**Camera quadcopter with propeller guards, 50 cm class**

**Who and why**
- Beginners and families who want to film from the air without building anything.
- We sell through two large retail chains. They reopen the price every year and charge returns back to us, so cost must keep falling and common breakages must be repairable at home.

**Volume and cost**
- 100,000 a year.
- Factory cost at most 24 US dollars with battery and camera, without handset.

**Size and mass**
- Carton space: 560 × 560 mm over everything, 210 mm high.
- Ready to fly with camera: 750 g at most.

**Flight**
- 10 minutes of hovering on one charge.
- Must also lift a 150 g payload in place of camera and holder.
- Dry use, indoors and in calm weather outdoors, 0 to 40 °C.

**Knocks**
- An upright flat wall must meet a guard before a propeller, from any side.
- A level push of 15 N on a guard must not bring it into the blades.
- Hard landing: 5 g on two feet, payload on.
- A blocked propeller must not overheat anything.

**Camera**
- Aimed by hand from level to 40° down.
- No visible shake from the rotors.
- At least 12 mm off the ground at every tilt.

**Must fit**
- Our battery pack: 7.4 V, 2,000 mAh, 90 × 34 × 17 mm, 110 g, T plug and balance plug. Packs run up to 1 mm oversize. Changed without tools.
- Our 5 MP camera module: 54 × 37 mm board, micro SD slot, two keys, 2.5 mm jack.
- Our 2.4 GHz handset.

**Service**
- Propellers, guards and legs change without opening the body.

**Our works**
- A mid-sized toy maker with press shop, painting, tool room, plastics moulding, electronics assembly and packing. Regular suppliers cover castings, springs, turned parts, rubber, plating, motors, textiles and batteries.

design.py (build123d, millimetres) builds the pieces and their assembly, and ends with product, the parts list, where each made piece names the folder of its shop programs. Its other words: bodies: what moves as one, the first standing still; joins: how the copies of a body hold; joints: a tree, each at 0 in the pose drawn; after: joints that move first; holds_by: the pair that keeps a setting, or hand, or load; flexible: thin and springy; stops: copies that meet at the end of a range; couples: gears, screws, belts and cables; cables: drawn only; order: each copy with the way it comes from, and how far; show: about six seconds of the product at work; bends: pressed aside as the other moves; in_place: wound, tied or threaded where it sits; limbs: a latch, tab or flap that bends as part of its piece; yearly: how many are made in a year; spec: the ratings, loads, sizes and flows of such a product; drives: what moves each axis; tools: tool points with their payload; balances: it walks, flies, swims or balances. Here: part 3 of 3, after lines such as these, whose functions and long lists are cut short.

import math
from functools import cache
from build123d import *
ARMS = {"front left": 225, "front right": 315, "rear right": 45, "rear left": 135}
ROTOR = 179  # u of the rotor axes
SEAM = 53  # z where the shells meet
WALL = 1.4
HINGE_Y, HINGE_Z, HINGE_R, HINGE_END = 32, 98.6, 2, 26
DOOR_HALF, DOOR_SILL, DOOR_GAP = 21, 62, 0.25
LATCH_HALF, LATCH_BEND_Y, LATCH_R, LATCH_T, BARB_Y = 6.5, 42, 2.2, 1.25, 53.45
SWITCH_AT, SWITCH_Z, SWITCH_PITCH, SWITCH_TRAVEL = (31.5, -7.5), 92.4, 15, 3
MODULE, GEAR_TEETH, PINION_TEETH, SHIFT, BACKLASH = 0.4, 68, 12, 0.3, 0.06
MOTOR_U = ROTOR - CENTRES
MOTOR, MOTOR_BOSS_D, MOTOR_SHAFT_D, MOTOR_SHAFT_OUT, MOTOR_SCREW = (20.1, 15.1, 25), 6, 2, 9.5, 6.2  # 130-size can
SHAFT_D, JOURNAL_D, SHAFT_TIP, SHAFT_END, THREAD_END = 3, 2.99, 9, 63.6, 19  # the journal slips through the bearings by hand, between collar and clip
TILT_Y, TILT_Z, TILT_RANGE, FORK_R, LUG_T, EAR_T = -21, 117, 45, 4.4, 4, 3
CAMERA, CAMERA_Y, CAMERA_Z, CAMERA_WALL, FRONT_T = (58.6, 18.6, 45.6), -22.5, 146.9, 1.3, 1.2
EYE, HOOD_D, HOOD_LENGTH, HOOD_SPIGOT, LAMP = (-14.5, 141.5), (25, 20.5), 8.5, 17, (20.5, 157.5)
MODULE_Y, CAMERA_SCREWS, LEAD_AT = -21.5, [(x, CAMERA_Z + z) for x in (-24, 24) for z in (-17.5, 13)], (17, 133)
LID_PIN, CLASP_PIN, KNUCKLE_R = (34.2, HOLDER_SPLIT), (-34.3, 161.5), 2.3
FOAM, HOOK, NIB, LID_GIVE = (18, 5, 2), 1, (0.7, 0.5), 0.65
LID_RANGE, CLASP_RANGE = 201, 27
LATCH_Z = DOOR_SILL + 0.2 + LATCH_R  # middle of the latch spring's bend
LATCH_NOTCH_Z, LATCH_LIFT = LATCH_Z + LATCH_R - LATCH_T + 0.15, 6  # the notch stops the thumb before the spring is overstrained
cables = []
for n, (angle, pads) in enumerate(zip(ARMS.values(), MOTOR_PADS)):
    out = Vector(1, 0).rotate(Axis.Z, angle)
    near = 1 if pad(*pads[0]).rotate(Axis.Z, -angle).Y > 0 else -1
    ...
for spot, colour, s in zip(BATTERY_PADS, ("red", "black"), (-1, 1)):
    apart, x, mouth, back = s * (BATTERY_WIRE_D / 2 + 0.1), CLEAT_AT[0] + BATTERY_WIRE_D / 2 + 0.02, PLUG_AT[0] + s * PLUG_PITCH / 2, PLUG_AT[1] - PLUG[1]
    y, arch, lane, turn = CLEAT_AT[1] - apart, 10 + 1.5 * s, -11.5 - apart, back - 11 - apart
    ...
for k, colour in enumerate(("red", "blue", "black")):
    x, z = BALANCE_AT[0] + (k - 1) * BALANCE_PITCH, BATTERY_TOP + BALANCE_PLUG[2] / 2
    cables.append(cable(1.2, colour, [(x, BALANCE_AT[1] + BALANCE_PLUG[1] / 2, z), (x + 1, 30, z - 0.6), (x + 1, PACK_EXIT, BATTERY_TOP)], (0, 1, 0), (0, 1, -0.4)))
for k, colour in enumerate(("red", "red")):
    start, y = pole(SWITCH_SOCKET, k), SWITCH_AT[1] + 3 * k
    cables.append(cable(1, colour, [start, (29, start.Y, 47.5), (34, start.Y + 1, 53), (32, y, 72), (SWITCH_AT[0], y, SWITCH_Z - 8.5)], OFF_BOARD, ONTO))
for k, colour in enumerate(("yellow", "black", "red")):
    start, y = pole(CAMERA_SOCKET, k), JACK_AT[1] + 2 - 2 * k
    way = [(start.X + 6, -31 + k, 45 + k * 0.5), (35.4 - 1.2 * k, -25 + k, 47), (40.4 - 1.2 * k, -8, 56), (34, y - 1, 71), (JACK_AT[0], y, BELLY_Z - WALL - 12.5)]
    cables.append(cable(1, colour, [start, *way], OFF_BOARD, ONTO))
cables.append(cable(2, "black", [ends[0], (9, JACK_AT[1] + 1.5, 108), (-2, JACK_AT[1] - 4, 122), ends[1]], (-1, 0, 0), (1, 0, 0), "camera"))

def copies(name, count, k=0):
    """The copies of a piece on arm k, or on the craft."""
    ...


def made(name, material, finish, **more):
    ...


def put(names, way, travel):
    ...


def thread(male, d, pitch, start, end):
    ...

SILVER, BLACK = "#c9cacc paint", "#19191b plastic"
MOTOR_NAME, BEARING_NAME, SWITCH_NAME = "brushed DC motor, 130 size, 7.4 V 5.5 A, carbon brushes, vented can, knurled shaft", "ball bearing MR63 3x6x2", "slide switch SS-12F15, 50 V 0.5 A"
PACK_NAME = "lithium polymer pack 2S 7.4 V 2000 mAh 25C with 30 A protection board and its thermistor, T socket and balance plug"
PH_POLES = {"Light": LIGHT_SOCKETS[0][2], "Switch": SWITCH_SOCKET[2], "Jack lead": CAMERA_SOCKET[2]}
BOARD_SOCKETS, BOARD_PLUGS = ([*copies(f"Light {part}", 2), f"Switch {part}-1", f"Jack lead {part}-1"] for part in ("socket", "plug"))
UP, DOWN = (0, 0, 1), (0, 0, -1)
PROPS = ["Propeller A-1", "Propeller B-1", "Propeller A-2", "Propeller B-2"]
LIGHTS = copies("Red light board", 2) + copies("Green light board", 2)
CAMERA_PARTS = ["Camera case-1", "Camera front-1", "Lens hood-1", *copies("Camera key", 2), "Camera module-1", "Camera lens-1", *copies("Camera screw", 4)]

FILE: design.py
bodies = {"frame": ["Lower shell-1", "Upper shell-1"], "door": ["Battery door-1"], "slider": ["Switch slider-1"], "camera": ["Camera holder-1", "Holder pin-1", "Camera plug-2", *CAMERA_PARTS],
          "lid": ["Holder lid-1", *copies("Foam pad", 2)], "clasp": ["Holder latch-1", "Holder pin-2"]}
joints, couples, drives, joins, drive_steps, guard_steps, clamp_steps = [], [], [], [], [], [], []
for k, (name, angle) in enumerate(ARMS.items()):
    n, out, hand = k + 1, Vector(1, 0).rotate(Axis.Z, angle), 1 if k % 2 == 0 else -1
    outer, inner = copies("Bearing outer ring", 2, k), copies("Bearing inner ring", 2, k)
    bodies[f"{name} rotor"] = [f"Rotor shaft-{n}", f"Main gear-{n}", f"Drive sleeve-{n}", PROPS[k], f"Clamp piece-{n}", f"Propeller nut-{n}", f"Spinner-{n}", f"Spinner ring-{n}", f"Shaft clip-{n}", *inner]
    bodies[f"{name} armature"] = [f"Motor shaft-{n}", f"Pinion-{n}"]
    joints += [{"name": f"{name} rotor", "type": "hinge", "on": "frame", "moves": f"{name} rotor", "at": list(out * ROTOR + Vector(0, 0, SEAM)), "axis": [0, 0, hand]},
               {"name": f"{name} motor", "type": "hinge", "on": "frame", "moves": f"{name} armature", "at": list(out * MOTOR_U + Vector(0, 0, SEAM)), "axis": [0, 0, hand]}]
    couples.append({"follows": f"{name} motor", "drive": f"{name} rotor", "ratio": -GEAR_TEETH / PINION_TEETH, "between": [f"Pinion-{n}", f"Main gear-{n}"]})
    # Hovering takes 3,950 rpm and 0.027 N m; 5,000 rpm takes 0.043 N m, or 5 A, and lifts 2.6 N; the current limit leaves room for the peak
    drives.append({"joint": f"{name} rotor", "by": [f"Motor-{n}", f"Motor shaft-{n}"], "rated": 0.027, "peak": 0.045, "speed": 5000 * 6, "brake": False})
    joins += [[ring, f"Drive carrier-{n}", "press"] for ring in outer] + [[part, f"Rotor shaft-{n}", "press"] for part in (f"Main gear-{n}", f"Drive sleeve-{n}")]
    joins += [[f"Motor socket-{n}", "Lower shell-1", "snap"], [f"Motor plug-{n}", f"Motor socket-{n}", "press"]]
    joins += [[f"Pinion-{n}", f"Motor shaft-{n}", "press"], [f"Shaft clip-{n}", f"Rotor shaft-{n}", "snap"], *([f"Spinner ring-{n}", f"{part}-{n}", "press"] for part in ("Clamp piece", "Spinner"))]
    drive_steps += [
        {"group": f"motor {n}", "steps": [{"put": [f"Motor-{n}", f"Motor shaft-{n}"]}, put(f"Pinion-{n}", DOWN, 12)]},
        {"group": f"spindle {n}", "steps": [{"put": [f"Rotor shaft-{n}"]}, put(f"Main gear-{n}", DOWN, 40), put(f"Drive sleeve-{n}", DOWN, 30)]},
        {"group": f"drive {n}", "steps": [
            {"put": [f"Drive carrier-{n}"]}, put([outer[0], inner[0]], DOWN, 6), put([outer[1], inner[1]], UP, 6), put(f"@spindle {n}", DOWN, 24), put(f"Shaft clip-{n}", out, 6),
            put(f"@motor {n}", UP, 30), put(copies("Motor screw", 2, k), DOWN, 14)]},
        put(f"@drive {n}", UP, 50), put(copies("Carrier screw", 3, k), UP, 36)]
    guard_steps.append(put(f"Guard-{n}", out, 30))
    clamp_steps += [{"group": f"clamp {n}", "steps": [{"put": [f"Clamp piece-{n}"]}, put(f"Spinner ring-{n}", UP, 4)]}, put(f"@clamp {n}", DOWN, 12)]

product = {
    "name": "Camera quadcopter with propeller guards",
    "yearly": 100000,
    "balances": True,
    "pieces": {
        **made("Upper shell", "ABS", SILVER), **made("Lower shell", "ABS", SILVER), **made("Battery door", "ABS", SILVER), **made("Motor cap", "ABS", SILVER),
        **made("Light lens", "PC", "clear"), **made("Board platform", "ABS", "white plastic"), **made("Leg", "ABS", BLACK), **made("Guard", "PP", BLACK),
        **made("Drive carrier", "PC", BLACK), **made("Main gear", "acetal (POM)", "white plastic"), **made("Pinion", "brass C360", "brass"),
        **made("Rotor shaft", "stainless steel 304", "stainless steel", threads=[thread(True, 3, 0.5, (0, 0, SHAFT_TIP), (0, 0, THREAD_END))]),
        **made("Drive sleeve", "PA6", BLACK), **made("Propeller A", "ABS", "#242427 plastic"), **made("Propeller B", "ABS", "#242427 plastic"),
        **made("Clamp piece", "PA6", BLACK), **made("Spinner", "ABS", "chrome"),
        **made("Main board", "FR4", "red"), **made("Red light board", "FR4", "black"), **made("Green light board", "FR4", "black"),
        **made("Mount slide", "ABS", BLACK), **made("Damper", "silicone", "dark grey rubber"), **made("Camera bracket", "ABS", BLACK),
        **made("Camera holder", "PC", "clear"), **made("Holder lid", "PC", "clear"), **made("Holder latch", "acetal (POM)", BLACK),
        **made("Camera case", "ABS", "#3c3d40 plastic"), **made("Camera front", "ABS", SILVER), **made("Lens hood", "ABS", BLACK), **made("Camera key", "ABS", "#a9abae plastic"),
        "Motor": {"bought": MOTOR_NAME, "finish": "zinc steel", "material": "steel", "grams": 17.1, "threads": [thread(False, 2, 0.4, (s * MOTOR_SCREW, 0, 0), (s * MOTOR_SCREW, 0, 3)) for s in (-1, 1)]},
        "Motor shaft": {"bought": MOTOR_NAME, "finish": "steel", "material": "steel", "grams": 0.9},
        "Bearing outer ring": {"bought": BEARING_NAME, "finish": "steel", "material": "steel", "grams": 0.13},
        "Bearing inner ring": {"bought": BEARING_NAME, "finish": "steel", "material": "steel", "grams": 0.09},
        "Motor socket": {"bought": "keyed snap-in socket, two poles, 2.5 mm pitch, 7 A", "finish": "white plastic", "material": "PA6", "grams": 0.3},
        "Motor plug": {"bought": "keyed plug, two poles, 2.5 mm pitch, 7 A", "finish": "white plastic", "material": "PA6", "grams": 0.3},
        **{f"{name} socket": {"bought": f"JST PH socket B{poles}B-PH-K, 2 A", "finish": "white plastic", "material": "PA6", "grams": 0.05 * poles} for name, poles in PH_POLES.items()},
        **{f"{name} plug": {"bought": f"JST PH plug PHR-{poles}, 2 A", "finish": "white plastic", "material": "PA6", "grams": 0.05 * poles} for name, poles in PH_POLES.items()},
        "Battery": {"bought": PACK_NAME, "finish": "#2458b8 plastic", "material": "plastic", "grams": 107},
        "Battery socket": {"bought": PACK_NAME, "finish": "red plastic", "material": "PA6", "grams": 2.6},
        "Balance plug": {"bought": PACK_NAME, "finish": "white plastic", "material": "PA6", "grams": 0.4},
        "Battery plug": {"bought": "T plug, two poles, 30 A", "finish": "red plastic", "material": "PA6", "grams": 2},
        "Power switch": {"bought": SWITCH_NAME, "finish": "zinc steel", "material": "steel", "grams": 1},
        "Switch slider": {"bought": SWITCH_NAME, "finish": "red plastic", "material": "PA6", "grams": 0.2},
        "Camera jack": {"bought": "panel jack 2.5 mm, three poles", "finish": "nickel", "material": "brass", "grams": 1, "threads": [thread(True, 4, 0.5, (0, 0, 0), (0, 0, WALL + 1.6))]},
        "Jack nut": {"bought": "ring nut M4x0.5 of the jack", "finish": "nickel", "material": "brass", "grams": 0.3, "threads": [thread(False, 4, 0.5, (0, 0, 0), (0, 0, 1.5))]},
        "Camera plug": {"bought": "angled jack plug 2.5 mm, three poles", "finish": BLACK, "material": "PVC", "grams": 1.2},
        "Camera module": {"bought": "5 MP camera module 7.4 V 1.5 W with micro SD socket, jack and two keys", "finish": "green plastic", "material": "FR4", "grams": 11, "threads": [thread(False, 12, 0.5, (EYE[0], MODULE_Y - 8, EYE[1]), (EYE[0], MODULE_Y - 1, EYE[1]))]},
        "Camera lens": {"bought": "board lens M12x0.5, 3.6 mm", "finish": "#0b0b10 plastic", "material": "glass", "grams": 3, "threads": [thread(True, 12, 0.5, (0, 0, -8), (0, 0, 2))]},
        "Thumbscrew": {"bought": "thumbscrew M3x14 with a moulded knob", "finish": BLACK, "material": "steel", "grams": 2, "threads": [thread(True, 3, 0.5, (0, 0, 0), (0, 0, -14))]},
        "Tilt nut": {"bought": "ISO10511 M3"}, "Propeller nut": {"bought": "ISO10511 M3"}, "Shaft clip": {"bought": "DIN6799 1.9"}, "Spinner ring": {"bought": "ORING 9x1.5"},
        "Motor screw": {"bought": "ISO7045 M2x4"},  # with a nylon locking patch, as liquid locker would craze the carrier
        "Foam pad": {"bought": "self-adhesive foam pad 18x5x2", "finish": "dark grey rubber", "material": "foam", "grams": 0.02},
        "Bay pad": {"bought": "self-adhesive foam pad 16x6x4", "finish": "dark grey rubber", "material": "foam", "grams": 0.04},
        "Warning label": {"bought": "self-adhesive label 40x8x0.2, printed: keep hands and children away from the blades whenever the power is on", "finish": "yellow plastic", "material": "PVC", "grams": 0.09},
        "Tether screw": {"bought": "flanged tapping screw 2x6, flange 8", "finish": "zinc steel", "material": "steel", "grams": 0.4, "threads": [thread(True, 2, -0.8, (0, 0, 0), (0, 0, -6))]},
        **{name: {"bought": f"knurled hinge pin 1.5x{length}", "finish": "nickel", "material": "steel", "grams": round(0.014 * length, 2)} for name, length in (("Door pin", 10), ("Holder pin", 16))},
        **{name: {"bought": "cable tie 2.5x60", "finish": "white plastic", "material": "PA6", "grams": 0.15, "flexible": True} for name in ("Cable tie", "Lead tie")},
        "Aerial": {"bought": "quarter-wave wire aerial 2.4 GHz, 31 mm", "finish": "white plastic", "material": "copper", "grams": 0.15},
        **{f"{name} screw": {"bought": f"TAPPING {size}"} for name, size in (
            ("Shell", "2x8"), ("Cap", "1.7x6"), ("Light", "1.7x6"), ("Leg", "2.6x10"), ("Guard", "2x12"), ("Carrier", "2x6"), ("Platform", "2x8"), ("Board", "2x6"), ("Switch", "1.7x4"), ("Camera", "1.7x8"))},
    },
    "bodies": bodies,

    "joins": [
        *joins, *([pin, "Lower shell-1", "press"] for pin in copies("Door pin", 2)), ["Battery-1", "Board platform-1", "snap"],
        # All plugs are held by sprung contacts, and come out by hand
        ["Battery plug-1", "Battery socket-1", "press"], ["Camera plug-1", "Camera jack-1", "press"], ["Camera plug-2", "Camera module-1", "press"],
        *([plug, socket, "press"] for plug, socket in zip(BOARD_PLUGS, BOARD_SOCKETS)), *([socket, "Main board-1", "solder"] for socket in BOARD_SOCKETS),
        *([foam_pad, "Board platform-1", "glue"] for foam_pad in copies("Bay pad", 3)), ["Lead tie-1", "Board platform-1", "tie"], ["Warning label-1", "Lower shell-1", "glue"],
        ["Mount slide-1", "Lower shell-1", "snap"], *([damper, plate, "snap"] for damper in copies("Damper", 4) for plate in ("Mount slide-1", "Camera bracket-1")),
        ["Holder pin-1", "Camera holder-1", "press"], ["Holder pin-2", "Holder latch-1", "press"], *([foam_pad, "Holder lid-1", "glue"] for foam_pad in copies("Foam pad", 2)), ["Lens hood-1", "Camera front-1", "glue"], ["Aerial-1", "Main board-1", "solder"],
        *([tie, light, "tie"] for tie, light in zip(copies("Cable tie", 4), LIGHTS))],
    "joints": [
        *joints,
        {"name": "camera tilt", "type": "hinge", "on": "frame", "moves": "camera", "at": [0, TILT_Y, TILT_Z], "axis": [-1, 0, 0], "range": [0, TILT_RANGE], "holds_by": ["Camera bracket-1", "Camera holder-1"]},
        {"name": "holder lid", "type": "hinge", "on": "camera", "moves": "lid", "at": [LID_PIN[0], CAMERA_Y, LID_PIN[1]], "axis": [0, 1, 0], "range": [-LID_GIVE, LID_RANGE],
         "after": {"holder latch": CLASP_RANGE - 8}, "holds_by": ["Holder latch-1", "Camera holder-1"]},
        {"name": "holder latch", "type": "hinge", "on": "lid", "moves": "clasp", "at": [CLASP_PIN[0], CAMERA_Y, CLASP_PIN[1]], "axis": [0, 1, 0], "range": [0, CLASP_RANGE],
         "after": {"holder lid": 0.1 - LID_GIVE}, "holds_by": ["Holder latch-1", "Camera holder-1"]},
        {"name": "door", "type": "hinge", "on": "frame", "moves": "door", "at": [0, HINGE_Y, HINGE_Z], "axis": [1, 0, 0], "range": [0, 178], "after": {"door latch": LATCH_LIFT}, "holds_by": ["Battery door-1", "Lower shell-1"]},
        {"name": "power", "type": "slide", "on": "frame", "moves": "slider", "at": [*SWITCH_AT, SWITCH_Z], "axis": [0, 1, 0], "range": [0, SWITCH_TRAVEL], "holds_by": ["Switch slider-1", "Power switch-1"]}],
    "limbs": [{"name": "door latch", "of": "Battery door-1", "box": [[-LATCH_HALF - 0.5, LATCH_BEND_Y, DOOR_SILL - 2], [LATCH_HALF + 0.5, 60, LATCH_Z]], "at": [0, LATCH_BEND_Y, DOOR_SILL + 0.2 + LATCH_T / 2], "axis": [1, 0, 0], "range": [0, LATCH_LIFT]}],
    "stops": [{"joint": "camera tilt", "at": at, "between": ["Camera holder-1", "Camera bracket-1"]} for at in (0, TILT_RANGE)]
    + [{"joint": "door", "at": 0, "between": ["Battery door-1", "Lower shell-1"]}]
    + [{"joint": "power", "at": at, "between": ["Switch slider-1", "Power switch-1"]} for at in (0, SWITCH_TRAVEL)],
    "bends": [[foam_pad, "Camera case-1"] for foam_pad in copies("Foam pad", 2)],
    "couples": couples,
    "drives": drives,
    # The payload hangs in place of camera and holder; hovering with it takes 0.031 N m, between rated and peak, so such flights are short
    "tools": [{"on": "Camera bracket-1", "at": [0, CAMERA_Y, CAMERA_Z], "payload_kg": 0.15}],
    "cables": cables,
    "order": [
        {"put": ["Upper shell-1"]},
        *drive_steps,
        {"group": "belly", "steps": [
            {"put": ["Lower shell-1"]}, put(copies("Light lens", 4), UP, 30), put(LIGHTS, DOWN, 15), put(copies("Light screw", 8), DOWN, 15),
            put(["Power switch-1", "Switch slider-1"], DOWN, 52), put(copies("Switch screw", 2), DOWN, 48), put("Camera jack-1", DOWN, 52), put("Jack nut-1", UP, 8), put("Warning label-1", UP, 8),
            {"group": "platform", "steps": [{"put": ["Board platform-1"]}, put(copies("Bay pad", 2), UP, 22), put("Bay pad-3", (0, 1, 0), 6)]},
            put("@platform", DOWN, 40), put(copies("Platform screw", 4), DOWN, 45),
            {"group": "board", "steps": [{"put": ["Main board-1"]}, put(BOARD_SOCKETS, DOWN, 8), put("Aerial-1", DOWN, 5)]}, put("@board", DOWN, 15), put(copies("Board screw", 4), DOWN, 30),
            put(copies("Motor socket", 4), DOWN, 15), put(BOARD_PLUGS, DOWN, 10), {"put": [*copies("Cable tie", 4), "Lead tie-1"], "in_place": "tied"}]},
        # The board comes with its motor and battery leads on, and all wires stay in the lower shell; the motors are plugged in once the shells are shut
        put("@belly", UP, 30), put(copies("Shell screw", 16), UP, 45), put(copies("Motor plug", 4), UP, 8),
        put(copies("Motor cap", 4), UP, 20), put(copies("Cap screw", 8), UP, 25), *guard_steps, put(copies("Guard screw", 8), UP, 30),
        # The pack is plugged in outside the bay, and slid home with the plugs lying on it
        {"group": "pack", "steps": [{"put": ["Battery-1", "Battery socket-1", "Balance plug-1"]}, put("Battery plug-1", (0, -1, 0), 10)]},
        put("@pack", (0, 1, 0), 110), put("Battery door-1", (0, 1, 0), 40), put("Door pin-1", (-1, 0, 0), 12), put("Door pin-2", (1, 0, 0), 12),
        put(copies("Leg", 4), UP, 15), put(copies("Leg screw", 8), UP, 20),
        put(PROPS, DOWN, 20), *clamp_steps, put(copies("Propeller nut", 4), DOWN, 10), put(copies("Spinner", 4), DOWN, 12),
        {"group": "mount", "steps": [
            {"put": ["Mount slide-1"]}, put(copies("Damper", 4), UP, 10), put("Camera bracket-1", UP, 12), put("Tether screw-1", DOWN, 10), put("Tilt nut-1", (1, 0, 0), 12),
            put("Camera holder-1", UP, 15), put("Thumbscrew-1", (-1, 0, 0), 25)]},
        put("@mount", (0, -1, 0), 26),
        {"group": "camera", "steps": [
            {"put": ["Camera case-1"]}, {"put": copies("Camera key", 2), "path": [[0, 0, -2.5], [0, -20, 0]]}, put("Camera module-1", (0, -1, 0), 22), put("Camera lens-1", (0, -1, 0), 12),
            put("Camera front-1", (0, -1, 0), 20), put(copies("Camera screw", 4), (0, 1, 0), 18), put("Lens hood-1", (0, -1, 0), 12)]},
        put("@camera", UP, 45),
        {"group": "lid", "steps": [{"put": ["Holder lid-1"]}, put(copies("Foam pad", 2), DOWN, 16)]},
        put("@lid", UP, 38), put("Holder pin-1", (0, 1, 0), 22), {"put": ["Holder latch-1"], "path": [[0, 0, -NIB[1] - 0.1], [-10, 0, 0]]}, put("Holder pin-2", (0, 1, 0), 22),
        put("Camera plug-1", UP, 14), put("Camera plug-2", (0, 1, 0), 14)],
    "show": [
        {"move": {"power": SWITCH_TRAVEL}, "seconds": 0.4}, {"light": True, "seconds": 0.4}, {"move": {"camera tilt": 35}, "seconds": 1},
        {"move": {f"{name} rotor": 2160 for name in ARMS}, "seconds": 3, "steady": True},
        {"move": {**{f"{name} rotor": 3600 for name in ARMS}, "camera tilt": 0}, "seconds": 1.5, "steady": True}],
    "spec": {"size": [500, 500, 190], "grams": 660, "volts": 7.4, "watts": 74, "run_hours": 0.17},
}
